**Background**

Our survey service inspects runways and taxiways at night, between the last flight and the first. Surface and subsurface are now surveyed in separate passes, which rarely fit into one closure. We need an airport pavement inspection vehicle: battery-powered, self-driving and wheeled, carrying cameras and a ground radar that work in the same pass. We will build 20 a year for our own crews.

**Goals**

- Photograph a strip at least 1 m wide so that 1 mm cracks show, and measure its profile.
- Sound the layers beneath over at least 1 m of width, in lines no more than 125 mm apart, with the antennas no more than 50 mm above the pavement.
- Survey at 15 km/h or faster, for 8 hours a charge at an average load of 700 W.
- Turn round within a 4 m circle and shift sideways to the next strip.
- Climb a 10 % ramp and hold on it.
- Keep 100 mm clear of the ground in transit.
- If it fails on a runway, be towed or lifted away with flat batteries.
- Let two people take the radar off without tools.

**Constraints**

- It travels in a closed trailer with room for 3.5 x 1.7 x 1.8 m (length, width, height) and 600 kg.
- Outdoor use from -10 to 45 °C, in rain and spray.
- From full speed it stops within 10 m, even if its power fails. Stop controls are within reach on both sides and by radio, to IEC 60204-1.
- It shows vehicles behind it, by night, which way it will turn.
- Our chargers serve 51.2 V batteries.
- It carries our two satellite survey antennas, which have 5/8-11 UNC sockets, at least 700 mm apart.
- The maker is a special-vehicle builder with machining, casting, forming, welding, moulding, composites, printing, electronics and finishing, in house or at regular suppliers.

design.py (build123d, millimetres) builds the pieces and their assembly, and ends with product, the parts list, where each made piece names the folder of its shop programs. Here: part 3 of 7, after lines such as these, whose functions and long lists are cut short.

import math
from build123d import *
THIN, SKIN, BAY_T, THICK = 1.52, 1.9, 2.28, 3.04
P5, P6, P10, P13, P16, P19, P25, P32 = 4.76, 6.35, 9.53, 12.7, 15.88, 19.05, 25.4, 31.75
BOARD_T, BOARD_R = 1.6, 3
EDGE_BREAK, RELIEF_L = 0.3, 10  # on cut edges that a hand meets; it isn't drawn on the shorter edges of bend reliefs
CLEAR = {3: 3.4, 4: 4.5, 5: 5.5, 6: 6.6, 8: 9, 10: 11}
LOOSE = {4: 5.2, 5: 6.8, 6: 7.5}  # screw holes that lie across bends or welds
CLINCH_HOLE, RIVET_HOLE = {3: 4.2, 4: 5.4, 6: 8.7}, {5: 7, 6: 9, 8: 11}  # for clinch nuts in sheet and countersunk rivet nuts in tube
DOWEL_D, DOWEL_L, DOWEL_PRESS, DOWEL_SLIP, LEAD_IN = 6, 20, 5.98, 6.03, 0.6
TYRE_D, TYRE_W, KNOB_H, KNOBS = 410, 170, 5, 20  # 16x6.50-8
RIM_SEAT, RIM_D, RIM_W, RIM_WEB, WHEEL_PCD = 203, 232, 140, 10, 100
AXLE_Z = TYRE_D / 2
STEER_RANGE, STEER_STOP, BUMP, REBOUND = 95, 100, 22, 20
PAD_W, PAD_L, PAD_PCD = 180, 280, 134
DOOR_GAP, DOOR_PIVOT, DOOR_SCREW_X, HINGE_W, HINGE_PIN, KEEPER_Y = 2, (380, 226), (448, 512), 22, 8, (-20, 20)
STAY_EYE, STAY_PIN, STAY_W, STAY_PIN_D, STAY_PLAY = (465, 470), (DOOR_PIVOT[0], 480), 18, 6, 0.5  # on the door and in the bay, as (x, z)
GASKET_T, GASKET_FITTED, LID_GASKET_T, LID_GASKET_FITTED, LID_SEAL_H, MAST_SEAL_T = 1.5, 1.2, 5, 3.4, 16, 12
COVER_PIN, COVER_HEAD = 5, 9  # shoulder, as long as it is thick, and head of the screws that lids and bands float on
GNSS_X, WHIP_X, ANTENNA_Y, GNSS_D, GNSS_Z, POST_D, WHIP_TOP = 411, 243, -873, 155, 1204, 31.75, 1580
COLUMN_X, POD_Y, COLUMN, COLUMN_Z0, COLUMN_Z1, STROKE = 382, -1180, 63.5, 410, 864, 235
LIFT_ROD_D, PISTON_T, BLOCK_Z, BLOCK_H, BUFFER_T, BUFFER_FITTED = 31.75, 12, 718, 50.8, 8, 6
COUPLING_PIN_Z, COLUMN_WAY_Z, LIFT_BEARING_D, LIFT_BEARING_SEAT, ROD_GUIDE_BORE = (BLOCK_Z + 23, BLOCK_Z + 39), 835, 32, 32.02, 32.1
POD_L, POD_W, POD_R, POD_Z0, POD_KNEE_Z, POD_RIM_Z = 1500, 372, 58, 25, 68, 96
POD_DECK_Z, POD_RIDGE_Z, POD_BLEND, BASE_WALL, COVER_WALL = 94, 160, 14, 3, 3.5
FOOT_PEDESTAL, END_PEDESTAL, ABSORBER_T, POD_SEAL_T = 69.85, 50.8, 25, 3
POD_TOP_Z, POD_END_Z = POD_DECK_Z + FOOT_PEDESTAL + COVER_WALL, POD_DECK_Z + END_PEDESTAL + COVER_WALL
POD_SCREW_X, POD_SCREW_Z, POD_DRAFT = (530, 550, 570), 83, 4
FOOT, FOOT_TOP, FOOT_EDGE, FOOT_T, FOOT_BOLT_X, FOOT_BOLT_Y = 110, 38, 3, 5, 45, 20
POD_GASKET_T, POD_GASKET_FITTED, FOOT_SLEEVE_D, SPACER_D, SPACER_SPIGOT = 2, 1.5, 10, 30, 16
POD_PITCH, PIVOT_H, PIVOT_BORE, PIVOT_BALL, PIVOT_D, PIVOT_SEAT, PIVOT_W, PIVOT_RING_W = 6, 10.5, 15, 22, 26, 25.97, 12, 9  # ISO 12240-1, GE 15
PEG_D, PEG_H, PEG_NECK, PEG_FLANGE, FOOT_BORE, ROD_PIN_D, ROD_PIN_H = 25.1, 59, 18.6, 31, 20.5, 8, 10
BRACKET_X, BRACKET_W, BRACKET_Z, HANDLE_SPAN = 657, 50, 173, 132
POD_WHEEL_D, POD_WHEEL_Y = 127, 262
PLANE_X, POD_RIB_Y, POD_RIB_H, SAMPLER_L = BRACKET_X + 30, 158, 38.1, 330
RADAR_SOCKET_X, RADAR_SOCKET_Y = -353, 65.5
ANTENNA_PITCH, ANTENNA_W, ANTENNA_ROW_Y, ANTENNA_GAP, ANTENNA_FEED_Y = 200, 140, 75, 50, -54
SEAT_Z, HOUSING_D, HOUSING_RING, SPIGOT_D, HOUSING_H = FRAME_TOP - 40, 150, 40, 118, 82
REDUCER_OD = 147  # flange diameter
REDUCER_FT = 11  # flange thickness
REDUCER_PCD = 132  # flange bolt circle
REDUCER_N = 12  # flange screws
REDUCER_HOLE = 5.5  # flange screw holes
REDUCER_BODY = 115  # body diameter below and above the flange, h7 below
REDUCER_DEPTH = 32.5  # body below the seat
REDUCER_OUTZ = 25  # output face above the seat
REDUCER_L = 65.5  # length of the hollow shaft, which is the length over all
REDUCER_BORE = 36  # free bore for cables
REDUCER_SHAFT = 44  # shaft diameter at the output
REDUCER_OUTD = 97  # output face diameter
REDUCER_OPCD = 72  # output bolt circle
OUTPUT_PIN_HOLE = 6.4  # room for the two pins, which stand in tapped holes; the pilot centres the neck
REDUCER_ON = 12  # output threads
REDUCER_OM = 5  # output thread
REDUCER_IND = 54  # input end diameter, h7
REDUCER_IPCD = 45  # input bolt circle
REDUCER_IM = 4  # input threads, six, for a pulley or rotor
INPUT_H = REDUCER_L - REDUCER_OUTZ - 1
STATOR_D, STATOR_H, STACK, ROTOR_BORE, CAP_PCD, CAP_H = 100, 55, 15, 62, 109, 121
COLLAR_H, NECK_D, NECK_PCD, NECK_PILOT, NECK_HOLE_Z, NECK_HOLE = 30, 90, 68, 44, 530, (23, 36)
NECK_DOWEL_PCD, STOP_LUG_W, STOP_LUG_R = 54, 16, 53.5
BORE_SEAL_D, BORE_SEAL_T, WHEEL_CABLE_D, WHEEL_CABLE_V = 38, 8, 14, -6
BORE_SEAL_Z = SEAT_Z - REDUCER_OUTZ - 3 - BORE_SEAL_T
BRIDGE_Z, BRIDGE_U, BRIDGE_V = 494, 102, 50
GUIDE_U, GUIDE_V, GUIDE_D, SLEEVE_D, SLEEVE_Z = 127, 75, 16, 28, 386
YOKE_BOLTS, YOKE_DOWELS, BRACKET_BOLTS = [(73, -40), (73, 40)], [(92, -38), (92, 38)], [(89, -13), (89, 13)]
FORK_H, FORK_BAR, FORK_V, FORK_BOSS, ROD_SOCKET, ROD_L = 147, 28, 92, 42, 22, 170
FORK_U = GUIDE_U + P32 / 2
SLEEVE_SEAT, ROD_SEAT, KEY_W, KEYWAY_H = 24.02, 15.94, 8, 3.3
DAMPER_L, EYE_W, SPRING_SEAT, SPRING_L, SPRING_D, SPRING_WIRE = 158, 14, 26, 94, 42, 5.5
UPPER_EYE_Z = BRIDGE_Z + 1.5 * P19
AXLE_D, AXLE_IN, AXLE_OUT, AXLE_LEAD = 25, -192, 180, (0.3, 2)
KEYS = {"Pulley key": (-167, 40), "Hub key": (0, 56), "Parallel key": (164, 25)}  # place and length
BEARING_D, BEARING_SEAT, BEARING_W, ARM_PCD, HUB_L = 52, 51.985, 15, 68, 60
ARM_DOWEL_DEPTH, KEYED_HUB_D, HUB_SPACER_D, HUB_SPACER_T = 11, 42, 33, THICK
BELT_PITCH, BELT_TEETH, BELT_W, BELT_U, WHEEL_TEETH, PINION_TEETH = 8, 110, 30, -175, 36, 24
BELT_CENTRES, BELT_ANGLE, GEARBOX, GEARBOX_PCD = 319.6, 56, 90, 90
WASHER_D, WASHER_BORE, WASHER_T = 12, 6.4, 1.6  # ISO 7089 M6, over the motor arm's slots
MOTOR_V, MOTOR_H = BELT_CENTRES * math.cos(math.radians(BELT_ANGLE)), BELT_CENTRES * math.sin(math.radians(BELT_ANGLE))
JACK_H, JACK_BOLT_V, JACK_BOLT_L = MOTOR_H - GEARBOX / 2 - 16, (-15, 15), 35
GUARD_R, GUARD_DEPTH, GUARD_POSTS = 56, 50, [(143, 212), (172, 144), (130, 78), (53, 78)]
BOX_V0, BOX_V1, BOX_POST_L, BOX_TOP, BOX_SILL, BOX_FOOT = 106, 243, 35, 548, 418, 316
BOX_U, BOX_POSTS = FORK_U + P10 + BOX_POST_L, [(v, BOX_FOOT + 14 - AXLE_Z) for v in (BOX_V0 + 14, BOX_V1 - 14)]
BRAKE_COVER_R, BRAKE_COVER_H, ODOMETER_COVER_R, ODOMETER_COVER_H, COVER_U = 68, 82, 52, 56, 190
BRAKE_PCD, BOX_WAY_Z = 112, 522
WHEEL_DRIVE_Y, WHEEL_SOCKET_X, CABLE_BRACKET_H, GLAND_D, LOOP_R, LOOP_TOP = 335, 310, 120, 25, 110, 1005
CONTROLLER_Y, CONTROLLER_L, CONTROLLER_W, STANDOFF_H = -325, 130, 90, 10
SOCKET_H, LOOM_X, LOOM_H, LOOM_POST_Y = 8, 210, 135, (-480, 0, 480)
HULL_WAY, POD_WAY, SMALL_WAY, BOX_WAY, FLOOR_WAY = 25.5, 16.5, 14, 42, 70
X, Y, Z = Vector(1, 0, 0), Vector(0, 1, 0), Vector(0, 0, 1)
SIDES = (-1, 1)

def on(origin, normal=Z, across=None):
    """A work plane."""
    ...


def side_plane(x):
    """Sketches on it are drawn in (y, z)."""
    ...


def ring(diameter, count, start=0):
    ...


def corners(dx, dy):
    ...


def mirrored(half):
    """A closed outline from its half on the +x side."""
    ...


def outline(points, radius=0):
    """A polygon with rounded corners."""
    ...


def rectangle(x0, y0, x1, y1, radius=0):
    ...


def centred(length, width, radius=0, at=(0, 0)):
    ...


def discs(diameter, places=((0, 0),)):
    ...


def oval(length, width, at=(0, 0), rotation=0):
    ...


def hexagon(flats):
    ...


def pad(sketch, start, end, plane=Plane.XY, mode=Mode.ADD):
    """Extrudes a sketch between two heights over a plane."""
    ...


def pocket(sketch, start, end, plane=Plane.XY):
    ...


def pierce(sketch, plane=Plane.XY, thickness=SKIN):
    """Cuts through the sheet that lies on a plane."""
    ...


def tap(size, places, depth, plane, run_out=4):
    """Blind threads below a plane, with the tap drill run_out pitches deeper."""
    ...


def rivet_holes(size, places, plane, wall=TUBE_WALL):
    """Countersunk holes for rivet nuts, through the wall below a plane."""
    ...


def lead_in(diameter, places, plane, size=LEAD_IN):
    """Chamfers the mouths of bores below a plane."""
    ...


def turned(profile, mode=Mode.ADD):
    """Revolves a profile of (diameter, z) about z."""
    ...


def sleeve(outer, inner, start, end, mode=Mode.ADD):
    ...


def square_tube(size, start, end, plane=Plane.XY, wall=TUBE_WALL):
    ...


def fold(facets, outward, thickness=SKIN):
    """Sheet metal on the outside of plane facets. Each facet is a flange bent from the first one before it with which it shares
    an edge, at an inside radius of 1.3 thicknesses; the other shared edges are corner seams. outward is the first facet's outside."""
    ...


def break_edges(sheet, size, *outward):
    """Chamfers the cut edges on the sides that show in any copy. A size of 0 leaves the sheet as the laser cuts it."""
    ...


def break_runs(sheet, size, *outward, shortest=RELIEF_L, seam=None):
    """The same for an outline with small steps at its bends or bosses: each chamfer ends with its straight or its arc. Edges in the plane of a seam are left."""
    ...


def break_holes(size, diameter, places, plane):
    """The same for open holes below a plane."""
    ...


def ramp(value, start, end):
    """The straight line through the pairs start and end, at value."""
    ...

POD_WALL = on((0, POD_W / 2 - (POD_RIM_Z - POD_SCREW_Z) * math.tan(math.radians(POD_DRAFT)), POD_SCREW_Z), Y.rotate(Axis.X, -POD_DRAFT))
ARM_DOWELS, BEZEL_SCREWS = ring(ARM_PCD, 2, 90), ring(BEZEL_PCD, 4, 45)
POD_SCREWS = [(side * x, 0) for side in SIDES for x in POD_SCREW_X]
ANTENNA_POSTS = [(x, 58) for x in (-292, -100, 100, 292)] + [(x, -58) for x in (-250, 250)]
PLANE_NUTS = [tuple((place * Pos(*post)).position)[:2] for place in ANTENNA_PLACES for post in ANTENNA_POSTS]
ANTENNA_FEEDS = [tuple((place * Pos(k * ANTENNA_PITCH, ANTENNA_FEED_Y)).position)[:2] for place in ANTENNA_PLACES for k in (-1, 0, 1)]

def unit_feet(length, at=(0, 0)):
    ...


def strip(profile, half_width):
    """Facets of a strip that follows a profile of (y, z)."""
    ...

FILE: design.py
def pod_cover_body(inset):
    """The pod's cover as a solid, inset from its outside and running on below its rim."""
    def moved(points):
        """An open profile, which rises and falls from left to right, moved inward."""
        ways = [(Vector(b) - Vector(a)).normalized() for a, b in zip(points, points[1:])]
        normals = [way.cross(Z) for way in (ways[0], *ways, ways[-1])]
        return [tuple(Vector(p) + (m + n) * (inset / (1 + m.dot(n))))[:2] for p, m, n in zip(points, normals, normals[1:])]

    low, knee, top, half = POD_DECK_Z - 4, POD_DECK_Z + 10, POD_TOP_Z + 10, POD_W / 2 - 7
    slope = lambda start, run, z: (ramp(z, (knee, start), (top, start + run)), z)
    flank = moved(mirrored([slope(-half, 117, 60), slope(-half, 117, top)]))
    crown = moved([slope(186, 130, 60), slope(186, 130, POD_TOP_Z), (450, POD_TOP_Z), (612, POD_END_Z), slope(POD_L / 2 - 7, -54, POD_END_Z), slope(POD_L / 2 - 7, -54, 60)])
    ridge = moved(mirrored([(-half, low), (1 - half, knee - 1), (-76, POD_RIDGE_Z)]))
    with BuildPart() as hump:
        pad(outline(crown), -POD_W, POD_W, Plane.XZ)
        pad(outline(flank), 0, POD_L, Plane.YZ, Mode.INTERSECT)
        split(bisect_by=Plane.XY.offset(70))
        hips = hump.edges().filter_by(lambda e: abs((e @ 0).Z - (e @ 1).Z) > 50).group_by(Axis.X)
        fillet(hips[-1], 60 - inset)
        fillet(hips[0], 24 - inset)
        fillet(hump.edges().filter_by(lambda e: (e @ 0.5).Z > POD_END_Z - 5 and not (COLUMN_X < (e @ 0.5).X < BRACKET_X and abs((e @ 0.5).Y) < 1)), POD_BLEND - inset)
        extrude(Plane.XY.offset(low) * centred(POD_L - 13 - 2 * inset, 2 * half + 1 - 2 * inset, POD_R - 6.5 - inset), top - low, taper=POD_DRAFT, mode=Mode.INTERSECT)
        fillet(hump.edges().filter_by(lambda e: knee - 6 < min((e @ 0).Z, (e @ 1).Z) and max((e @ 0).Z, (e @ 1).Z) < knee + 20), 8 - inset)
    with BuildPart() as body:
        with BuildSketch(Plane.YZ) as section:
            add(outline([(y, max(z, low)) for y, z in ridge]))
            fillet(section.vertices().sort_by(Axis.Y)[2:], POD_BLEND - inset)
        extrude(amount=330, both=True)
        with PolarLocations(0, 2):
            add(hump.part)
    return body.part


def make_pod_cover():
    with BuildPart() as cover:
        add(pod_cover_body(0))
        add(pod_cover_body(COVER_WALL), mode=Mode.SUBTRACT)
        split(bisect_by=Plane.XY.offset(POD_DECK_Z + 0.5), keep=Keep.TOP)
        pocket(discs(FOOT_SLEEVE_D + 3, [(side * COLUMN_X + x, y) for side in SIDES for x, y in corners(FOOT_BOLT_X, FOOT_BOLT_Y)]), POD_TOP_Z - 5, POD_TOP_Z)
        pocket(discs(SPACER_SPIGOT + 5, corners(BRACKET_X, HANDLE_SPAN / 2)), POD_END_Z - 5, POD_END_Z)
        pocket(discs(POD_WAY, [(RADAR_SOCKET_X, RADAR_SOCKET_Y)]), POD_TOP_Z - 5, POD_TOP_Z)
    return cover.part


def make_pod_seal():
    with BuildPart() as seal:
        pad(centred(POD_L, POD_W, POD_R), 0, POD_SEAL_T)
        pierce(centred(POD_L - 15, POD_W - 15, POD_R - 7.5), thickness=POD_SEAL_T)  # stretched round the cover; the base's rim squeezes it from below
    return seal.part


def make_ground_plane():
    wall, top = POD_WALL.offset(-BASE_WALL - THICK), POD_DECK_Z - THICK
    a, b = wall.origin, wall.from_local_coords((0, 10))
    edge, lip = ((ramp(z, (a.Z, a.Y), (b.Z, b.Y)), z) for z in (top, POD_KNEE_Z + 2))
    deck = on(Z * top)
    with BuildPart() as tray:
        fold(strip([(-lip[0], lip[1]), (-edge[0], top), edge, lip], PLANE_X), -Y, THICK)
        for turn in (0, 180):
            pierce(discs(CLINCH_HOLE[4], POD_SCREWS), Plane(Rot(0, 0, turn) * wall.location), THICK)
        pierce(discs(CLINCH_HOLE[4], PLANE_NUTS + unit_feet(SAMPLER_L)), deck, THICK)
        pierce(discs(SMALL_WAY, ANTENNA_FEEDS), deck, THICK)
    return tray.part


def make_pod_rib():
    with BuildPart() as rib:
        pad(centred(2 * PLANE_X, P6), -POD_RIB_H, 0)
    return rib.part


def make_foot_pedestal():
    with BuildPart() as pedestal:
        square_tube(FOOT_PEDESTAL, -FOOT / 2, FOOT / 2, Plane.YZ, P6)
        pocket(discs(6, corners(FOOT_BOLT_X, FOOT_BOLT_Y)), 0, FOOT_PEDESTAL)
        pocket(discs(10.5, [(-31, 17)]), -FOOT_PEDESTAL, 0)  # clears an antenna spacer's nut
    return pedestal.part


def make_end_pedestal():
    with BuildPart() as pedestal:
        square_tube(END_PEDESTAL, -78, 78, Plane.XZ, P6)
        rivet_holes(8, ring(HANDLE_SPAN, 2, 90), on(Z * (END_PEDESTAL / 2)), P6)
        pocket(discs(9.8, [(-14, -17)]), -END_PEDESTAL, 0)  # clears an antenna spacer's nut
    return pedestal.part


def make_antenna_board():
    with BuildPart() as board:
        pad(centred(3 * ANTENNA_PITCH, ANTENNA_W, BOARD_R), 0, BOARD_T)
        pierce(discs(4.3, ANTENNA_POSTS))
    return board.part


def make_radar_absorber():
    with BuildPart() as foam:
        pad(centred(3 * ANTENNA_PITCH - 4, 88, 4), 0, ABSORBER_T)
    return foam.part


def bracket_arch():
    """(y, z) of the outside of the pod bracket's top strip."""
    return mirrored([(247, 140), (234, BRACKET_Z)])


def make_pod_bracket_side(edge_break=EDGE_BREAK):
    axle, holes = POD_WHEEL_D / 2, (6.5, [(-216, 138), (216, 138)])
    with BuildPart() as side:
        pad(outline(mirrored([(234, BRACKET_Z), (POD_WHEEL_Y + 19, axle + 7), (POD_WHEEL_Y - 18, axle - 9), (184, POD_END_Z + 0.5)]), 10), 0, P6)
        pad(discs(42, [(-POD_WHEEL_Y, axle), (POD_WHEEL_Y, axle)]), 0, P6)
        pierce(discs(8.4, [(-POD_WHEEL_Y, axle), (POD_WHEEL_Y, axle)]), thickness=P6)
        pierce(discs(*holes), thickness=P6)
        for end in SIDES:
            pierce(outline([(end * y, z) for y, z in ((216, 124), (228, 127), (255, 84), (243, 80))], 5), thickness=P6)
        break_runs(side.part, edge_break, Z, -Z, shortest=0)
        for face in (on(Z * P6), on(Z * 0, -Z, -X)):
            break_holes(edge_break, *holes, face)
    return side.part


def make_pod_bracket_top(edge_break=EDGE_BREAK):
    with BuildPart() as top:
        fold(strip(bracket_arch(), BRACKET_W / 2), -Y, P5)
        pierce(discs(CLEAR[8], [(0, side * HANDLE_SPAN / 2) for side in SIDES]), on(Z * BRACKET_Z, -Z), P5)
        break_edges(top.part, edge_break, Z)
    return top.part


def make_pod_bracket_spacer():
    top = BRACKET_Z - P5 - POD_END_Z
    with BuildPart() as spacer:  # its spigot passes the cover and stands on the pedestal, so that the screw clamps metal only
        turned([(CLEAR[8], -COVER_WALL), (SPACER_SPIGOT - 0.8, -COVER_WALL), (SPACER_SPIGOT, 0.4 - COVER_WALL), (SPACER_SPIGOT, POD_GASKET_FITTED), (SPACER_D, POD_GASKET_FITTED),
                (SPACER_D, top), (CLEAR[8], top)])
    return spacer.part


def make_spacer_gasket():
    with BuildPart() as gasket:
        sleeve(SPACER_D, SPACER_SPIGOT + 0.2, 0, POD_GASKET_T)
    return gasket.part


# ---------------------------------------------------------------- steering unit


def make_steering_housing():
    with BuildPart() as housing:
        turned([(REDUCER_BODY + 1.6, 0), (HOUSING_D - 1, 0), (HOUSING_D, 0.5), (HOUSING_D, HOUSING_RING - 1), (HOUSING_D - 2, HOUSING_RING), (SPIGOT_D, HOUSING_RING),
                (SPIGOT_D, HOUSING_H - 1), (SPIGOT_D - 2, HOUSING_H), (STATOR_D + 1.05, HOUSING_H), (STATOR_D + 0.05, HOUSING_H - 0.5), (STATOR_D + 0.05, STATOR_H),
                (STATOR_D - 4, STATOR_H), (STATOR_D - 4, 33.5), (REDUCER_BODY + 0.03, 33.5), (REDUCER_BODY + 0.03, 0.8)])
        tap(5, ring(REDUCER_PCD, REDUCER_N), 11, on((0, 0, 0), -Z))
        tap(8, ring(PAD_PCD, 6, 30), 16, on(Z * HOUSING_RING))
        pocket(discs(DOWEL_PRESS, [(-PAD_PCD / 2, 0)]), HOUSING_RING - DOWEL_L / 2 - 1, HOUSING_RING)
        tap(4, ring(CAP_PCD, 6, 30), 10, on(Z * HOUSING_H))
        pocket(discs(7.5, [(0, HOUSING_H - 7)]), 0, SPIGOT_D, Plane.YZ)  # motor leads
    return housing.part


def stop_track():
    """The room of the stop ring's lug in the collar."""
    apex = Vector(-STOP_LUG_W / 2 / math.sin(math.radians(STEER_STOP)), 0)
    with BuildSketch() as sketch:
        Circle(STOP_LUG_R + 1)
        Circle(NECK_D / 2 - 7, mode=Mode.SUBTRACT)
        Polygon(apex, *[apex + X.rotate(Axis.Z, angle) * HOUSING_D for angle in (STEER_STOP, 180, -STEER_STOP)], align=None, mode=Mode.SUBTRACT)
        fillet(sketch.vertices().filter_by(lambda v: v.X < 0), 3.3)
    return sketch.sketch


def make_steering_stop_ring():
    with BuildPart() as stop:  # clamped between reducer and neck; it keeps a runaway drive from winding up the cable
        pad(discs(NECK_D), 0, P6)
        pad(rectangle(0, -STOP_LUG_W / 2, STOP_LUG_R, STOP_LUG_W / 2, 3.3), 0, P6)
        pierce(discs(REDUCER_SHAFT + 5.3), thickness=P6)
        pierce(discs(OUTPUT_PIN_HOLE, neck_screws() + ring(REDUCER_OPCD, 2)), thickness=P6)
    return stop.part


def make_steering_collar():
    with BuildPart() as collar:
        turned([(111.6, 0), (HOUSING_D - 2, 0), (HOUSING_D, 1), (HOUSING_D, COLLAR_H - 0.5), (HOUSING_D - 1, COLLAR_H), (REDUCER_BODY + 1.1, COLLAR_H),
                (REDUCER_BODY + 0.1, COLLAR_H - 0.5), (REDUCER_BODY + 0.1, COLLAR_H - 15), (NECK_D + 3, COLLAR_H - 15), (NECK_D + 3, 8), (110, 8), (110, 0.8)])
        pocket(stop_track(), 0, COLLAR_H)
        pierce(discs(CLEAR[5], ring(REDUCER_PCD, REDUCER_N)), thickness=COLLAR_H)
        pocket(discs(9.5, ring(REDUCER_PCD, REDUCER_N)), 0, 20)
    return collar.part


def neck_screws():
    return [p for k, p in enumerate(ring(REDUCER_OPCD, 12)) if k % 3]


def neck_hole(grow=0):
    """The cable's way out of the neck, in (x, height)."""
    return oval(NECK_HOLE[1] + 2 * grow, NECK_HOLE[0] + 2 * grow, (0, NECK_HOLE_Z - BRIDGE_Z), 90)


def make_steering_neck():
    output = SEAT_Z - REDUCER_OUTZ - BRIDGE_Z
    height, pilot = output - P6, REDUCER_SHAFT + 4.95
    with BuildPart() as neck:  # a pilot at each end: one in the bridge, one through the stop ring into the reducer's output
        turned([(34, -5), (NECK_PILOT - 1.05, -5), (NECK_PILOT - 0.05, -4.5), (NECK_PILOT - 0.05, 0), (NECK_D - 2, 0), (NECK_D, 2), (NECK_D, height - 0.5), (NECK_D - 1, height),
                (pilot, height), (pilot, output + 1.4), (pilot - 0.6, output + 1.7), (REDUCER_SHAFT + 1, output + 1.7), (REDUCER_SHAFT + 1, output - 3), (BORE_SEAL_D + 1.6, output - 3),
                (BORE_SEAL_D, output - 4), (BORE_SEAL_D, BORE_SEAL_Z - BRIDGE_Z), (34, BORE_SEAL_Z - BRIDGE_Z)])
        pocket(discs(CLEAR[5], neck_screws()), 0, height)
        pocket(discs(9.5, neck_screws()), 0, output - 43)
        tap(8, ring(NECK_PCD, 4), 18, on((0, 0, 0), -Z))
        pocket(discs(DOWEL_SLIP, ring(NECK_DOWEL_PCD, 2, 45)), 0, DOWEL_L / 2 + 1)
        pocket(discs(OUTPUT_PIN_HOLE, ring(REDUCER_OPCD, 2)), height - 9, height)
        pocket(neck_hole(), -NECK_D, NECK_D, Plane.XZ)
    return neck.part


def make_bore_seal():
    with BuildPart() as seal:  # grips the cable and shuts the neck above its side holes, which keeps the motor's room and the hull dry; the neck drains below it
        pad(discs(BORE_SEAL_D + 1), 0, BORE_SEAL_T)
        pierce(discs(WHEEL_CABLE_D - 1.5, [(0, -WHEEL_CABLE_V)]), thickness=BORE_SEAL_T)
    return seal.part


def make_neck_liner():
    with BuildPart() as liner:  # keeps the cable off the neck's edges
        pad(neck_hole(-0.15), 16.5, NECK_D / 2, Plane.XZ)
        pad(neck_hole(2), NECK_D / 2, NECK_D / 2 + 3.5, Plane.XZ)
        pocket(neck_hole(-2), 0, NECK_D, Plane.XZ)
        fillet(liner.faces().sort_by(Axis.Y)[0].inner_wires()[0].edges(), 3)
        fillet(liner.faces().sort_by(Axis.Y)[-1].inner_wires()[0].edges(), 1)
    return liner.part


def make_rotor_shaft():
    with BuildPart() as shaft:
        turned([(55.03, INPUT_H - 4), (65, INPUT_H - 4), (66, INPUT_H - 3.5), (66, STATOR_H), (ROTOR_BORE - 0.04, STATOR_H), (ROTOR_BORE - 0.04, HOUSING_H + 2),
                (59.96, HOUSING_H + 2), (59.96, CAP_H - 5.5), (59, CAP_H - 5), (54, CAP_H - 5), (54, INPUT_H + 4), (36, INPUT_H + 4),
                (36, INPUT_H), (54.03, INPUT_H), (54.03, INPUT_H - 3.5)])
        pocket(discs(CLEAR[4], ring(REDUCER_IPCD, 3)), INPUT_H, INPUT_H + 4)
    return shaft.part


def make_steering_cap():
    seat = HOUSING_H + 4
    with BuildPart() as cap:  # its tube lines the turning bore for the cables
        turned([(95, seat), (SPIGOT_D, seat), (SPIGOT_D, seat + 4), (100, seat + 4), (100, CAP_H + 3), (34, CAP_H + 3), (27, CAP_H - 1), (27, -22), (31, -22), (32, -21), (32, CAP_H), (95, CAP_H)])
        pocket(discs(CLEAR[4], ring(CAP_PCD, 3, 90)), seat, seat + 4)
        pocket(discs(8.6, ring(CAP_PCD + 1, 3, 30)), seat, seat + 4)  # clears the brake's screws
        pocket(discs(CLEAR[3], ring(84, 2, 90)), CAP_H, CAP_H + 3)
        pocket(discs(5.5, [(0, CAP_H - 3), (0, HOUSING_H + 17)]), 40, SPIGOT_D, Plane.YZ)  # brake and encoder leads
    return cap.part


# ---------------------------------------------------------------- suspension


def bridge_dowels():
    """Two for the neck and two for the first yoke; the second yoke takes its place from the guide rods."""
    return ring(NECK_DOWEL_PCD, 2, 45) + [(-u, v) for u, v in YOKE_DOWELS]

def make_steering_bridge():
    with BuildPart() as bridge:
        pad(centred(2 * BRIDGE_U, 2 * BRIDGE_V, 8), 0, P19)
        pierce(discs(NECK_PILOT), thickness=P19)
        pierce(discs(CLEAR[8], ring(NECK_PCD, 4)), thickness=P19)
        pierce(discs(8, [(side * u, v) for side in SIDES for u, v in YOKE_BOLTS + BRACKET_BOLTS]), thickness=P19)
        pierce(discs(DOWEL_PRESS, bridge_dowels()), thickness=P19)
        lead_in(NECK_PILOT, [(0, 0)], on(Z * P19))
    return bridge.part


def make_guide_yoke():
    with BuildPart() as yoke:
        pad(rectangle(NECK_D / 2 + 3, -GUIDE_V - 20, GUIDE_U + 20, GUIDE_V + 20, 12), 0, P19)
        pierce(rectangle(GUIDE_U - 24, -52, GUIDE_U + 40, 52, 12), thickness=P19)
        pierce(discs(SLEEVE_SEAT, [(GUIDE_U, -GUIDE_V), (GUIDE_U, GUIDE_V)]), thickness=P19)
        pierce(discs(CLEAR[8], YOKE_BOLTS + BRACKET_BOLTS), thickness=P19)
        pierce(discs(DOWEL_SLIP, YOKE_DOWELS), thickness=P19)
        lead_in(SLEEVE_SEAT, [(GUIDE_U, -GUIDE_V), (GUIDE_U, GUIDE_V)], on((0, 0, 0), -Z))
    return yoke.part


def make_damper_bracket():
    eye = [(GUIDE_U, P19 / 2)]
    with BuildPart() as bracket:
        pad(rectangle(78, -25, GUIDE_U + 11, 25, 4), 0, P19)
        pierce(rectangle(GUIDE_U - 18, -EYE_W / 2 - 0.1, GUIDE_U + 30, EYE_W / 2 + 0.1, 5), thickness=P19)
        chamfer(bracket.edges().filter_by(Axis.Z).group_by(Axis.X)[-1].filter_by(lambda edge: abs(edge.center().Y) < EYE_W), 1)
        pierce(discs(CLEAR[8], BRACKET_BOLTS), thickness=P19)
        pocket(discs(8.2, eye), 0, 25, Plane.XZ)
        pocket(discs(8, eye), -25, 0, Plane.XZ)
    return bracket.part


def make_guide_sleeve():
    shoulder = BRIDGE_Z - SLEEVE_Z
    top = shoulder + 32
    with BuildPart() as guide:  # M24x1.5 at the top
        turned([(18, 0.5), (19, 0), (SLEEVE_D - 1, 0), (SLEEVE_D, 0.5), (SLEEVE_D, shoulder), (24, shoulder), (24, top - 1), (22, top), (19, top), (18, top - 0.5),
                (18, shoulder - 40), (17.5, shoulder - 40), (17.5, 26), (18, 26)])
    return guide.part


def make_fork_plate():
    eye = [(UPPER_EYE_Z - DAMPER_L - AXLE_Z, P32 / 2)]
    bar = FORK_H - FORK_BAR
    with BuildPart() as fork:
        with BuildSketch() as shape:
            Polygon(*mirrored([(30, 15), (FORK_V, bar), (FORK_V, FORK_H), (18, FORK_H), (18, FORK_H + 22), (EYE_W / 2 + 1.1, FORK_H + 22), (EYE_W / 2 + 0.1, FORK_H + 21),
                               (EYE_W / 2 + 0.1, FORK_H)]), align=None)
            Circle(FORK_BOSS)
            fillet([v for v in shape.vertices() if v.Y < FORK_H + 1 and v.Y > 1], 5)
        extrude(amount=P32)
        for side in SIDES:
            pierce(outline([(side * 8, 46), (side * 32, 46), (side * 73, bar - 2), (side * 8, bar - 2)], 6), thickness=P32)
        pierce(discs(BEARING_D - 6), thickness=P32)
        pocket(discs(BEARING_SEAT), P32 - BEARING_W, P32)  # 6205, a light fit: the arm shuts the ring in
        tap(6, ring(ARM_PCD, 4, 45), 13, on(Z * P32))
        pierce(discs(DOWEL_PRESS, ARM_DOWELS), thickness=P32)  # the dowels take the arm's torque and the belt's pull, 2,600 N each at most
        pocket(discs(ROD_SEAT, [(-GUIDE_V, 0), (GUIDE_V, 0)]), -ROD_SOCKET, 0, on((0, FORK_H, P32 / 2), Y))
        lead_in(ROD_SEAT, [(-GUIDE_V, 0), (GUIDE_V, 0)], on((0, FORK_H, P32 / 2), Y))
        lead_in(BEARING_SEAT, [(0, 0)], on(Z * P32))
        pocket(discs(8.2, eye), 0, 18, Plane.YZ)
        pocket(discs(8, eye), -18, 0, Plane.YZ)
    return fork.part


def make_suspension_spring():
    with BuildPart() as spring:
        sleeve(SPRING_D, SPRING_D - 2 * SPRING_WIRE, 0, SPRING_L)
    return spring.part


# ---------------------------------------------------------------- wheel drive


def keyway(bore, start, end):
    """DIN 6885, toward +x: 6 x 6 up to a bore of 22, then 8 x 7."""
    width, height = (KEY_W, KEYWAY_H) if bore > 22 else (6, 2.8)
    pocket(rectangle(0, -width / 2, bore / 2 + height, width / 2), start, end)


def axle_profile():
    """(radius, u) from end to end, with a lead-in at each."""
    radius, (drop, run) = AXLE_D / 2, AXLE_LEAD
    return [(radius - drop, AXLE_IN), (radius, AXLE_IN + run), (radius, AXLE_OUT - run), (radius - drop, AXLE_OUT)]


def key_seats():
    return [oval(length, KEY_W, (u, 0)) for u, length in KEYS.values()]


def make_axle():
    with BuildPart() as axle:
        revolve(outline([(AXLE_IN, 0), *[(u, radius) for radius, u in axle_profile()], (AXLE_OUT, 0)]), Axis.X)
        for seat in key_seats():
            pocket(seat, AXLE_D / 2 - 4, AXLE_D)
        tap(8, [(0, 0)], 16, on(X * AXLE_IN, -X))
        tap(8, [(0, 0)], 16, on(X * AXLE_OUT, X))
    return axle.part


def make_wheel_hub():
    seat = -RIM_WEB / 2
    with BuildPart() as hub:
        turned([(AXLE_D + 1.02, -HUB_L / 2), (48, -HUB_L / 2), (50, 1 - HUB_L / 2), (50, seat - 16), (122, seat - 16), (124, seat - 15), (124, seat - 1), (122, seat), (55.9, seat),
                (55.9, HUB_L / 2 - 1), (54, HUB_L / 2), (AXLE_D + 1.02, HUB_L / 2), (AXLE_D + 0.02, HUB_L / 2 - 0.5), (AXLE_D + 0.02, 0.5 - HUB_L / 2)])
        pocket(discs(10, ring(WHEEL_PCD, 4, 45)), seat - 16, seat)
        keyway(AXLE_D, -HUB_L, HUB_L)
    return hub.part


def make_axle_spacer():
    length = FORK_U - BEARING_W - HUB_L / 2
    with BuildPart() as spacer:
        turned([(P25, 0), (POST_D - 1, 0), (POST_D, 0.5), (POST_D, length - 0.5), (POST_D - 1, length), (P25, length)])
    return spacer.part


def make_hub_spacer():
    with BuildPart() as spacer:  # between a keyed hub and the bearing, of which it touches the inner ring only
        sleeve(HUB_SPACER_D, P25, 0, HUB_SPACER_T)
    return spacer.part


def guard_outline(grow=0):
    """The belt guard in (v, h): straight runs tangent to arcs about both pulleys and two lower corners."""
    arcs = [(Vector(0, 0), GUARD_R), (Vector(90, 18), 22), (Vector(MOTOR_V + GUARD_R - 22, 196), 22), (Vector(MOTOR_V, MOTOR_H), GUARD_R)]
    normals = [(b - a).normalized().rotate(Axis.Z, -math.degrees(math.acos((r - s) / (b - a).length))) for (a, r), (b, s) in zip(arcs, arcs[1:] + arcs[:1])]
    with BuildSketch() as sketch:
        with BuildLine():
            for k, ((a, r), (b, s)) in enumerate(zip(arcs, arcs[1:] + arcs[:1])):
                RadiusArc(a + normals[k - 1] * (r + grow), a + normals[k] * (r + grow), -r - grow)
                Line(a + normals[k] * (r + grow), b + normals[k] * (s + grow))
        make_face()
    return sketch.sketch


def tie_screws():
    return [((BOX_V0 + BOX_V1) / 2 + side * 20, BOX_TOP - P13 / 2 - AXLE_Z) for side in SIDES]


def jack_bolts():
    return [(MOTOR_V + v, JACK_H) for v in JACK_BOLT_V]


def make_belt_jack():
    with BuildPart() as block:  # its screw lifts the gearbox along the arm's slots and holds it against the belt
        pad(centred(50, P16), 0, P16)
        pocket(discs(6, [(v, 0) for v in JACK_BOLT_V]), 0, P16)
        pocket(discs(6, [(0, P16 / 2)]), -P16, P16, Plane.XZ)
    return block.part


def make_motor_arm(edge_break=EDGE_BREAK):
    with BuildPart() as arm:
        pad(guard_outline(), 0, P10)
        pad(rectangle(138, MOTOR_H, 211, BOX_TOP - AXLE_Z + 2, 5), 0, P10)
        pierce(discs(BEARING_D - 6), thickness=P10)
        pierce(discs(7, ring(ARM_PCD, 4, 45) + tie_screws() + jack_bolts()), thickness=P10)
        pierce(discs(DOWEL_SLIP, ARM_DOWELS), thickness=P10)
        pierce(discs(4, GUARD_POSTS), thickness=P10)
        with BuildSketch():  # the motor slides to tension the belt
            with Locations((MOTOR_V, MOTOR_H)):
                SlotCenterToCenter(5, 60.6, rotation=BELT_ANGLE)
                with Locations(*ring(GEARBOX_PCD, 4, 45)):
                    SlotCenterToCenter(5, 7, rotation=BELT_ANGLE)
        extrude(amount=P10, mode=Mode.SUBTRACT)
        break_edges(arm.part, edge_break, Z, -Z)
    return arm.part


def outer_arm(radius):
    foot, top = BOX_FOOT - AXLE_Z, BOX_TOP - AXLE_Z - 0.5
    pad(discs(2 * radius), 0, P10)
    pad(outline([(-30, 14), (radius - 2, 14), (170, foot - 2), (BOX_V1 - 3, foot), (BOX_V1 - 3, top), (BOX_V0 + 3, top), (BOX_V0 + 3, foot - 3), (40, 90), (-30, 60)], 5), 0, P10)
    pierce(rectangle(BOX_V0 + 28, foot + 25, BOX_V1 - 28, top - 30, 15), thickness=P10)
    pierce(discs(BEARING_D - 6), thickness=P10)
    pierce(discs(7, ring(ARM_PCD, 4, 45) + tie_screws()), thickness=P10)
    pierce(discs(DOWEL_SLIP, ARM_DOWELS), thickness=P10)
    pierce(discs(4, BOX_POSTS), thickness=P10)
    for side in SIDES:
        tap(4, [(0, 0)], 9, on((side * radius, 0, P10 / 2), X * side))


def make_brake_arm(edge_break=EDGE_BREAK):
    with BuildPart() as arm:
        outer_arm(BRAKE_COVER_R - 3)
        pierce(discs(5, ring(BRAKE_PCD, 3, 90)), thickness=P10)
        break_runs(arm.part, edge_break, Z, -Z)
    return arm.part


def make_odometer_arm(edge_break=EDGE_BREAK):
    with BuildPart() as arm:
        outer_arm(ODOMETER_COVER_R - 3)
        pierce(discs(3, [(-11, 43), (11, 43)]), thickness=P10)
        break_runs(arm.part, edge_break, Z, -Z)
    return arm.part


def make_arm_tie():
    with BuildPart() as tie:
        pad(centred(2 * FORK_U, COLUMN), -P13 / 2, P13 / 2)
        pocket(discs(5, [(-100, 0), (100, 0)]), -P13, P13)
        for side in SIDES:
            tap(6, [(-20, 0), (20, 0)], 13, on(X * side * FORK_U, X * side))
    return tie.part


def make_belt_guard_face(edge_break=EDGE_BREAK):
    with BuildPart() as face:
        pad(guard_outline(), 0, THIN)
        pierce(discs(CLEAR[4], GUARD_POSTS))
        break_edges(face.part, edge_break, Z, -Z)
    return face.part


def make_belt_guard_band(edge_break=EDGE_BREAK):
    with BuildPart() as band:
        pad(guard_outline(), 0, GUARD_DEPTH - 0.5)
        pierce(guard_outline(-THIN), thickness=GUARD_DEPTH)
        pierce(rectangle(BELT_CENTRES / 2, 0, BELT_CENTRES / 2 + 0.6, 2 * GUARD_R), Plane.XY.rotated((0, 0, BELT_ANGLE)), GUARD_DEPTH)  # butt seam
        break_edges(band.part, edge_break, X.rotate(Axis.Z, BELT_ANGLE - 90))
    return band.part


def make_motor_box_panel(edge_break=EDGE_BREAK):
    holes = [(BOX_U - 15 - 21 * i, BOX_TOP - 14 - 20 * j) for i in range(15) for j in range(7 if i == 0 else 6 if i < 4 else 3) if not 7 <= i <= 9]
    with BuildPart() as panel:
        pad(outline([(1 - FORK_U, BOX_TOP), (BOX_U, BOX_TOP), (BOX_U, BOX_FOOT), (133, BOX_FOOT), (133, BOX_SILL), (1 - FORK_U, BOX_SILL)], 2), 0, THIN)
        pierce(discs(7.5, holes))
        pierce(discs(BOX_WAY, [(3, BOX_WAY_Z)]))  # cable way
        break_runs(panel.part, edge_break, Z, -Z, seam=on(Y * BOX_TOP, Y))  # the top edge stays square: the wrap is set on it for welding
    return panel.part


def make_motor_box_wrap(edge_break=EDGE_BREAK):
    w = (BOX_V1 - BOX_V0) / 2
    across = lambda a, b: [(a[0], -w, a[1]), (b[0], -w, b[1]), (b[0], w, b[1]), (a[0], w, a[1])]
    with BuildPart() as wrap:
        fold([across((1 - FORK_U, 0), (BOX_U, 0)), across((BOX_U, 0), (BOX_U, BOX_FOOT - BOX_TOP))], Z, THIN)
        pierce(discs(LOOSE[5], [(-100, 0), (100, 0)]))
        pierce(discs(LOOSE[4], [(v - BOX_V0 - w, h + AXLE_Z - BOX_TOP) for v, h in BOX_POSTS]), side_plane(BOX_U))
        break_edges(wrap.part, edge_break, Z)
    return wrap.part


def hub_cover(radius, height, slot=0):
    depth = COVER_U - FORK_U
    with BuildPart() as cover:
        for inset, top, mode in ((0, depth, Mode.ADD), (2.8, depth - 2.5, Mode.SUBTRACT)):
            with BuildSketch():
                Circle(radius - inset)
                Rectangle(2 * (radius - inset), height - inset, align=(Align.CENTER, Align.MIN))
            extrude(amount=top, mode=mode)
        pocket(rectangle(-radius, 12, radius, height), 0, P10 + 0.3)
        pocket(discs(CLEAR[4], [(0, P10 / 2)]), -radius, radius, Plane.YZ)
        for side in SIDES:
            pocket(centred(9, 20, 0, (side * (radius - 14), height)), 0, P10 + 12)  # cable way
        if slot:
            pocket(oval(2 * slot, 7, (height - 18, 0), 90), -radius, radius, Plane.YZ)
    return cover.part


def make_brake_cover():
    return hub_cover(BRAKE_COVER_R, BRAKE_COVER_H)


def make_odometer_cover():
    return hub_cover(ODOMETER_COVER_R, ODOMETER_COVER_H, slot=28)


def make_controller_board():
    with BuildPart() as board:
        pad(centred(CONTROLLER_L, CONTROLLER_W, BOARD_R), 0, BOARD_T)
        pierce(discs(3.2, corners(CONTROLLER_L / 2 - 5, CONTROLLER_W / 2 - 5)))
    return board.part


# ---------------------------------------------------------------- bought: fasteners

SOCKET = {3: 2.5, 4: 3, 5: 4, 6: 5, 8: 6, 10: 8}
CAP_HEAD = {3: 5.5, 4: 7, 5: 8.5, 6: 10, 8: 13, 10: 16}
BUTTON_HEAD = {3: (5.7, 2), 4: (7.6, 2.5), 5: (9.5, 3), 6: (10.5, 4), 8: (14, 5)}
CLINCH_BODY = {3: (6.3, 1.5), 4: (7.9, 2), 6: (11, 4)}
RIVET_THREAD = {5: (-5, -11), 6: (-5.5, -12.5), 8: (-8.5, -17.5)}


def make_cap_screw(size, length):
    with BuildPart() as screw:
        turned([(0, -length), (size, -length), (size, 0), (CAP_HEAD[size], 0), (CAP_HEAD[size], size), (0, size)])
        pocket(hexagon(SOCKET[size]), size / 2, size)
    return screw.part


def make_button_screw(size, length):
    (head, socket), height = BUTTON_HEAD[size], 0.55 * size
    with BuildPart() as screw:
        turned([(0, -length), (size, -length), (size, 0), (head, 0), (head, 0.2 * height), (0.45 * head, height), (0, height)])
        pocket(hexagon(socket), 0.4 * height, height)
    return screw.part


def make_tapping_screw(size, length):
    with BuildPart() as screw:
        turned([(0, -length), (0.2 * size, -length), (size, 0.8 * size - length), (size, 0), (1.9 * size, 0), (1.9 * size, 0.48 * size), (1.24 * size, 0.83 * size), (0, 0.83 * size)])
    return screw.part


def make_shaft_end_screw():
    with BuildPart() as screw:
        turned([(0, -14), (8, -14), (8, 0), (31, 0), (31, 2), (14, 2), (14, 3), (7, 6.4), (0, 6.4)])
        pocket(hexagon(5), 3.5, 6.4)
    return screw.part


def hex_nut(size, flats, height):
    with BuildPart() as nut:
        pad(hexagon(flats), 0, height)
        pocket(discs(size), 0, height)
    return nut.part


def make_panel_nut_m12():
    return hex_nut(12, 15, 3)


def make_panel_nut_m22():
    return hex_nut(22, 26, 4)


def make_lock_nut():
    with BuildPart() as nut:
        add(hex_nut(8, 13, 6.8))
        turned([(8, 6.8), (12.2, 6.8), (10.4, 9.2), (8, 9.2)])
    return nut.part


def make_fan_nut():
    with BuildPart() as nut:
        add(hex_nut(4, 7, 3.2))
        turned([(4, 3.2), (6.6, 3.2), (5.6, 5), (4, 5)])
    return nut.part


def make_jack_bolt():
    with BuildPart() as bolt:
        pad(discs(6), -JACK_BOLT_L, 0)
        pad(hexagon(10), 0, 4)
    return bolt.part


def make_jam_nut():
    return hex_nut(6, 10, 5.2)


def make_socket_nut():
    return hex_nut(16, 19, 3)


def make_gland_nut():
    return hex_nut(GLAND_D, 32, 6)


def make_clinch_nut(size):
    body, height = CLINCH_BODY[size]
    with BuildPart() as nut:
        turned([(size, -0.9), (CLINCH_HOLE[size], -0.9), (CLINCH_HOLE[size], 0), (body, 0), (body, height), (size, height)])
    return nut.part


def make_rivet_nut(size):
    hole, (start, end) = RIVET_HOLE[size], RIVET_THREAD[size]
    with BuildPart() as nut:
        turned([(size + 0.6, 0), (hole + 2, 0), (hole, -1), (hole, end), (size, end), (size, start), (size + 0.6, start)])
    return nut.part


def make_pod_screw():
    with BuildPart() as screw:
        turned([(0, -10), (4, -10), (4, 0), (9.4, 0), (9.4, 0.8), (7.2, 0.8), (3.6, 2.2), (0, 2.2)])
        pocket(hexagon(2.5), 0.9, 2.2)
    return screw.part


def make_sleeve_cap_nut():
    with BuildPart() as nut:
        pad(hexagon(30), 0, 13)
        turned([(0, 13), (29, 13), (27, 16), (18, 18), (0, 18)])
        pocket(discs(24), 0, 14.5)
    return nut.part


def make_hexagon_spacer(length=50, size=4, flats=7, stud=8):
    with BuildPart() as spacer:
        pad(hexagon(flats), 0, length)
        pad(discs(size), -stud, 0)
        pocket(discs(size), length - stud - 2, length)
    return spacer.part


def make_loom_post():
    return make_hexagon_spacer(LOOM_H, 6, 10, 10)


def make_motor_box_post():
    return make_hexagon_spacer(BOX_POST_L)


def make_board_spacer():
    with BuildPart() as spacer:
        pad(hexagon(5.5), 0, STANDOFF_H)
        pad(discs(3), -6, 0)
        pocket(discs(3), STANDOFF_H - 7.5, STANDOFF_H)
    return spacer.part


def pin(diameter, length, lead):
    with BuildPart() as part:
        turned([(0, 0), (diameter - 2 * lead, 0), (diameter, lead), (diameter, length - lead), (diameter - 2 * lead, length), (0, length)])
    return part.part


def spring_pin(diameter, length):
    with BuildPart() as part:  # ISO 8752, as driven in
        add(pin(diameter, length, diameter / 10))
        pocket(discs(0.6 * diameter), 0, length)
        pocket(rectangle(0, -0.06 * diameter, diameter, 0.06 * diameter), 0, length)
    return part.part


def make_foot_pin():
    with BuildPart() as part:
        turned([(0, -13), (6, -13), (6, -10), (14, -10), (14, 0), (ROD_PIN_D, 0), (ROD_PIN_D, 38), (ROD_PIN_D - 2, 39), (0, 39)])
        with Locations((0, 0, LIFT_ROD_D + 1.4)), PolarLocations(ROD_PIN_D / 2 - 0.8, 2):
            Sphere(1.5)  # locking balls
    return part.part


def make_dowel_pin():
    return pin(DOWEL_D, DOWEL_L, 0.6)


def make_locating_pin():
    with BuildPart() as part:
        turned([(0, -6), (REDUCER_OM, -6), (REDUCER_OM, 0), (DOWEL_D, 0), (DOWEL_D, 13.4), (DOWEL_D - 1.2, 14), (0, 14)])
        pocket(hexagon(3), 11, 14)
    return part.part


def shoulder_screw(size, length, shoulder, grip, head, height):
    with BuildPart() as screw:
        turned([(0, -length), (size, -length), (size, 0), (shoulder, 0), (shoulder, grip), (head, grip), (head, grip + height), (0, grip + height)])
        pocket(hexagon(BUTTON_HEAD[size][1]), grip, grip + height)
    return screw.part


def make_hinge_screw():
    return shoulder_screw(6, 11, HINGE_PIN, 12, 13, 3)


def make_stay_screw():
    return shoulder_screw(6, 6, HINGE_PIN, 8, 13, 3)


def make_cover_screw():
    return shoulder_screw(4, 8, COVER_PIN, COVER_PIN, COVER_HEAD, 2)


def make_cover_screw_washer():
    return plain_ring(COVER_HEAD, COVER_PIN, COVER_PIN - GASKET_T, COVER_PIN)


def make_stay_pin():
    return spring_pin(STAY_PIN_D, 22)


def make_peg_circlip():
    with BuildPart() as clip:
        sleeve(18.5, 14.3, -1, 0)
        pocket(rectangle(0, -1, 10, 1), -1, 0)
    return clip.part


def make_coupling_pin():
    return spring_pin(4, 20)


def make_guide_rod():
    return pin(GUIDE_D, ROD_L, 1)


def make_parallel_key(length):
    with BuildPart() as key:
        pad(oval(length, KEY_W), 0, 7)
    return key.part


def make_column_knob():
    with BuildPart() as knob:
        turned([(0, -10), (6, -10), (6, 0), (10, 0), (10, 22), (19, 24), (19, 33), (15, 35), (0, 35)])
    return knob.part


# ---------------------------------------------------------------- bought: drive parts


def plain_ring(outer, inner, start, end):
    with BuildPart() as part:
        sleeve(outer, inner, start, end)
    return part.part


def make_gearbox_washer():
    return plain_ring(WASHER_D, WASHER_BORE, 0, WASHER_T)


def make_axle_bearing_inner():
    return plain_ring(33.6, AXLE_D, 0, BEARING_W)


def make_axle_bearing_outer():
    return plain_ring(BEARING_D, 34.2, 0, BEARING_W)


def make_lift_bearing_inner():
    return plain_ring(18.4, 12, 0, 10)


def make_lift_bearing_outer():
    return plain_ring(LIFT_BEARING_D, 19, 0, 10)


def make_foot_bearing_inner():
    with BuildPart() as ball:
        Sphere(PIVOT_BALL / 2)
        sleeve(PIVOT_D, PIVOT_BORE, -PIVOT_W / 2, PIVOT_W / 2, Mode.INTERSECT)
    return ball.part


def make_foot_bearing_outer():
    with BuildPart() as race:
        sleeve(PIVOT_D, PIVOT_BORE, -PIVOT_RING_W / 2, PIVOT_RING_W / 2)
        Sphere(PIVOT_BALL / 2 + 0.05, mode=Mode.SUBTRACT)
    return race.part


def make_foot_sleeve():
    return plain_ring(FOOT_SLEEVE_D, 6.4, -COVER_WALL, POD_GASKET_FITTED)


def make_guide_bush():
    return plain_ring(18.06, GUIDE_D + 0.08, 0, 20)


def make_wiper_bush():
    with BuildPart() as bush:
        turned([(GUIDE_D + 0.08, -4), (30, -4), (30, 0), (18.06, 0), (18.06, 25), (GUIDE_D + 0.08, 25)])
    return bush.part


def make_neck_seal():
    with BuildPart() as seal:
        turned([(NECK_D + 4, 0), (110.3, 0), (110.3, 8), (106, 8), (106, 2), (NECK_D + 6, 2), (NECK_D + 4, 7), (NECK_D - 0.6, 6), (NECK_D - 0.6, 5)])
    return seal.part


def make_reducer_housing():
    up = (Align.CENTER, Align.CENTER, Align.MIN)
    with BuildPart() as case:
        with Locations((0, 0, -REDUCER_DEPTH)):
            Cylinder(REDUCER_BODY / 2, REDUCER_DEPTH + REDUCER_OUTZ - 1, align=up)
        chamfer(case.edges().filter_by(GeomType.CIRCLE), 0.8)
        Cylinder(REDUCER_OD / 2, REDUCER_FT, align=up)
        with Locations((0, 0, REDUCER_FT)):
            with PolarLocations(REDUCER_PCD / 2, REDUCER_N):
                Hole(REDUCER_HOLE / 2, REDUCER_FT)
        with BuildSketch(Plane.XY.offset(0.2 * REDUCER_DEPTH - REDUCER_DEPTH)):  # joint of the input cover
            Circle(REDUCER_BODY / 2 + 1)
            Circle(REDUCER_BODY / 2 - 0.4, mode=Mode.SUBTRACT)
        extrude(amount=0.5, mode=Mode.SUBTRACT)
        with Locations((0, 0, -REDUCER_DEPTH)):
            with PolarLocations(0.43 * REDUCER_BODY, 6, start_angle=30):  # sunk screws of the cover
                Cylinder(0.035 * REDUCER_BODY, 4, mode=Mode.SUBTRACT)
        with Locations((0, 0, 2)):  # the output turns in here, on its rollers
            Cylinder(REDUCER_OUTD / 2 + 0.45, REDUCER_OUTZ, align=up, mode=Mode.SUBTRACT)
        Hole(REDUCER_SHAFT / 2 + 0.45)
    return case.part


def make_reducer_output():
    with BuildPart() as disc:
        with Locations((0, 0, 2.3)):
            Cylinder(REDUCER_OUTD / 2, REDUCER_OUTZ - 2.3, align=(Align.CENTER, Align.CENTER, Align.MIN))
        chamfer(disc.edges().filter_by(GeomType.CIRCLE), 0.5)
        with Locations((0, 0, REDUCER_OUTZ)):
            with PolarLocations(REDUCER_OPCD / 2, REDUCER_ON):
                Hole(REDUCER_OM / 2, 1.5 * REDUCER_OM)
            Hole(REDUCER_SHAFT / 2 + 2.5, 2)  # centring bore
        Hole(REDUCER_SHAFT / 2 + 0.45)
    return disc.part


def make_reducer_input_shaft():
    low, up = REDUCER_OUTZ + 1 - REDUCER_L, (Align.CENTER, Align.CENTER, Align.MIN)
    with BuildPart() as shaft:
        with Locations((0, 0, low)):
            Cylinder(REDUCER_SHAFT / 2, REDUCER_L, align=up)
            Cylinder(REDUCER_IND / 2, -REDUCER_DEPTH - 0.4 - low, align=up)
        with Locations((0, 0, low)):
            with PolarLocations(REDUCER_IPCD / 2, 6):
                Cylinder(REDUCER_IM / 2, 9, mode=Mode.SUBTRACT)
        Hole(REDUCER_BORE / 2)
        chamfer(shaft.faces().sort_by(Axis.Z)[-1].edges(), 0.5)
    return shaft.part


def make_steering_motor_stator():
    return plain_ring(STATOR_D, 75, STATOR_H, STATOR_H + STACK)


def make_steering_motor_windings():
    with BuildPart() as heads:
        sleeve(94, 77, 0, 2)
        pad(discs(8, ring(85.5, 24)), 2, 6)
    return heads.part


def make_steering_motor_rotor():
    return plain_ring(73.8, ROTOR_BORE, STATOR_H, STATOR_H + STACK)


def make_steering_brake_body():
    with BuildPart() as body:
        turned([(69, 0), (SPIGOT_D, 0), (SPIGOT_D, 4), (94, 4), (94, 23), (69, 23), (69, 9), (87, 9), (87, 4.5), (69, 4.5)])
        pocket(discs(CLEAR[4], ring(CAP_PCD, 6, 30)), 0, 4)
    return body.part


def make_steering_brake_disc():
    with BuildPart() as disc:
        turned([(60, 2), (67, 2), (67, 4.7), (85, 4.7), (85, 8.8), (67, 8.8), (67, 14), (64, 14), (64, 26), (60, 26)])
    return disc.part


def make_steering_encoder_ring():
    return plain_ring(74, 60, CAP_H - 13, CAP_H - 5)


def make_steering_encoder_reader():
    with BuildPart() as reader:
        sleeve(91, 40, CAP_H - 4, CAP_H)
        pocket(discs(3, ring(84, 2, 90)), CAP_H - 4, CAP_H)
    return reader.part


def damper_eye(z, way):
    pad(discs(16, [(0, z)]), -EYE_W / 2, EYE_W / 2, Plane.XZ)
    pad(centred(12, 12), *sorted((z, z + way * 16)))
    pocket(discs(8.1, [(0, z)]), -EYE_W, EYE_W, Plane.XZ)


def make_damper_body():
    seat = SPRING_SEAT + SPRING_L
    with BuildPart() as body:
        turned([(10.1, 72), (23, 72), (23, seat - 6), (30, seat - 6), (30, seat), (44, seat), (44, seat + 6), (25, seat + 7), (25, DAMPER_L - 12), (0, DAMPER_L - 12),
                (0, 106 + BUMP), (17.1, 106 + BUMP), (17.1, 100 - REBOUND), (10.1, 100 - REBOUND)])
        damper_eye(DAMPER_L, -1)
    return body.part


def make_damper_rod():
    with BuildPart() as rod:
        turned([(0, 11), (24, 11), (24, SPRING_SEAT + 4), (29, SPRING_SEAT + 4), (29, SPRING_SEAT + 7), (10, SPRING_SEAT + 7), (10, 100), (17, 100), (17, 106), (0, 106)])
        damper_eye(0, 1)
    return rod.part


def make_spring_seat():
    with BuildPart() as seat:
        turned([(24, SPRING_SEAT - 9), (34, SPRING_SEAT - 9), (44, SPRING_SEAT - 4), (44, SPRING_SEAT), (30, SPRING_SEAT), (30, SPRING_SEAT + 4), (24, SPRING_SEAT + 4)])
    return seat.part


def make_tyre():
    crown = TYRE_D - 2 * KNOB_H
    half = [(RIM_SEAT, RIM_W / 2 - 14), (RIM_SEAT, RIM_W / 2), (RIM_D + 2, RIM_W / 2)]
    with BuildPart() as tyre:
        with BuildSketch(Plane.XZ):
            with BuildLine():
                for side in SIDES:
                    point = lambda d, z: (d / 2, side * z)
                    Polyline(point(crown - 24, 52), *[point(*p) for p in half])
                    ThreePointArc(point(*half[-1]), point(310, TYRE_W / 2), point(crown - 26, TYRE_W / 2 - 2))
                    ThreePointArc(point(crown - 26, TYRE_W / 2 - 2), point(crown - 7, TYRE_W / 2 - 8), point(crown, TYRE_W / 2 - 17))
                Line((crown / 2, 17 - TYRE_W / 2), (crown / 2, TYRE_W / 2 - 17))
                Line((crown / 2 - 12, -52), (crown / 2 - 12, 52))
            make_face()
        revolve(axis=Axis.Z)
        for z, start, skew in ((0, 0, 0), (-48, 180 / KNOBS, 25), (48, 180 / KNOBS, -25)):
            with Locations((0, 0, z)), PolarLocations(TYRE_D / 2 - KNOB_H, KNOBS, start):
                Box(2 * KNOB_H, 20, 22, rotation=(skew, 0, 0))
    return tyre.part


def make_rim():
    half = [(56, RIM_WEB / 2), (170, RIM_WEB / 2), (182, 22), (RIM_SEAT - 10, RIM_W / 2 - 6), (RIM_SEAT + 4, RIM_W / 2 + 4), (RIM_D, RIM_W / 2 + 5), (RIM_D, RIM_W / 2),
            (RIM_SEAT, RIM_W / 2), (RIM_SEAT, RIM_W / 2 - 20), (190, 20)]
    with BuildPart() as rim:
        turned([*half, *[(d, -z) for d, z in reversed(half)]])
        pocket(discs(CLEAR[10], ring(WHEEL_PCD, 4, 45)), -RIM_WEB, RIM_WEB)
        pocket(discs(24, ring(142, 8)), -RIM_WEB, RIM_WEB)
        for k in range(8):  # spokes
            pad(outline([(66, -5), (92, -22), (92, 40), (66, 22), (36, 12), (36, 0)]), -4, 4, Plane.XZ.rotated((0, 0, 22.5 + 45 * k)))
    return rim.part


def pitch_radius(teeth):
    return teeth * BELT_PITCH / (2 * math.pi)


def belt_teeth():
    """The middle of each tooth, in (v, h)."""
    big, small, motor = pitch_radius(WHEEL_TEETH), pitch_radius(PINION_TEETH), Vector(MOTOR_V, MOTOR_H)
    half = math.degrees(math.acos((big - small) / BELT_CENTRES))
    run, spot = BELT_CENTRES * math.sin(math.radians(half)), lambda r, angle: X.rotate(Axis.Z, angle) * (r - 1.5)
    low, high = BELT_ANGLE - half, BELT_ANGLE + half
    legs = [(big * math.radians(360 - 2 * half), lambda s: spot(big, high + math.degrees(s / big))), (run, lambda s: spot(big, low) + Y.rotate(Axis.Z, low) * s),
            (small * math.radians(2 * half), lambda s: motor + spot(small, low + math.degrees(s / small))), (run, lambda s: motor + spot(small, high) + Y.rotate(Axis.Z, high) * s)]
    teeth, s, step = [], big * math.radians(-high % (360 / WHEEL_TEETH)), sum(length for length, _ in legs) / BELT_TEETH
    for length, point in legs:
        while s < length:
            teeth.append(point(s))
            s += step
        s -= length
    return teeth


def make_timing_belt():
    big, small = pitch_radius(WHEEL_TEETH), pitch_radius(PINION_TEETH)
    half = math.degrees(math.acos((big - small) / BELT_CENTRES))
    with BuildPart() as belt:
        for grow, mode in ((1.554, Mode.ADD), (-0.686, Mode.SUBTRACT)):
            spot = lambda centre, r, angle: centre + X.rotate(Axis.Z, BELT_ANGLE + angle) * (r + grow)
            with BuildSketch():
                with BuildLine():
                    a = ThreePointArc(*[spot(Vector(), big, angle) for angle in (half, 180, -half)])
                    b = ThreePointArc(*[spot(Vector(MOTOR_V, MOTOR_H), small, angle) for angle in (-half, 0, half)])
                    Line(a @ 1, b @ 0)
                    Line(b @ 1, a @ 0)
                make_face()
            extrude(amount=BELT_W, mode=mode)
        pad(discs(5, belt_teeth()), 0, BELT_W)
    return belt.part
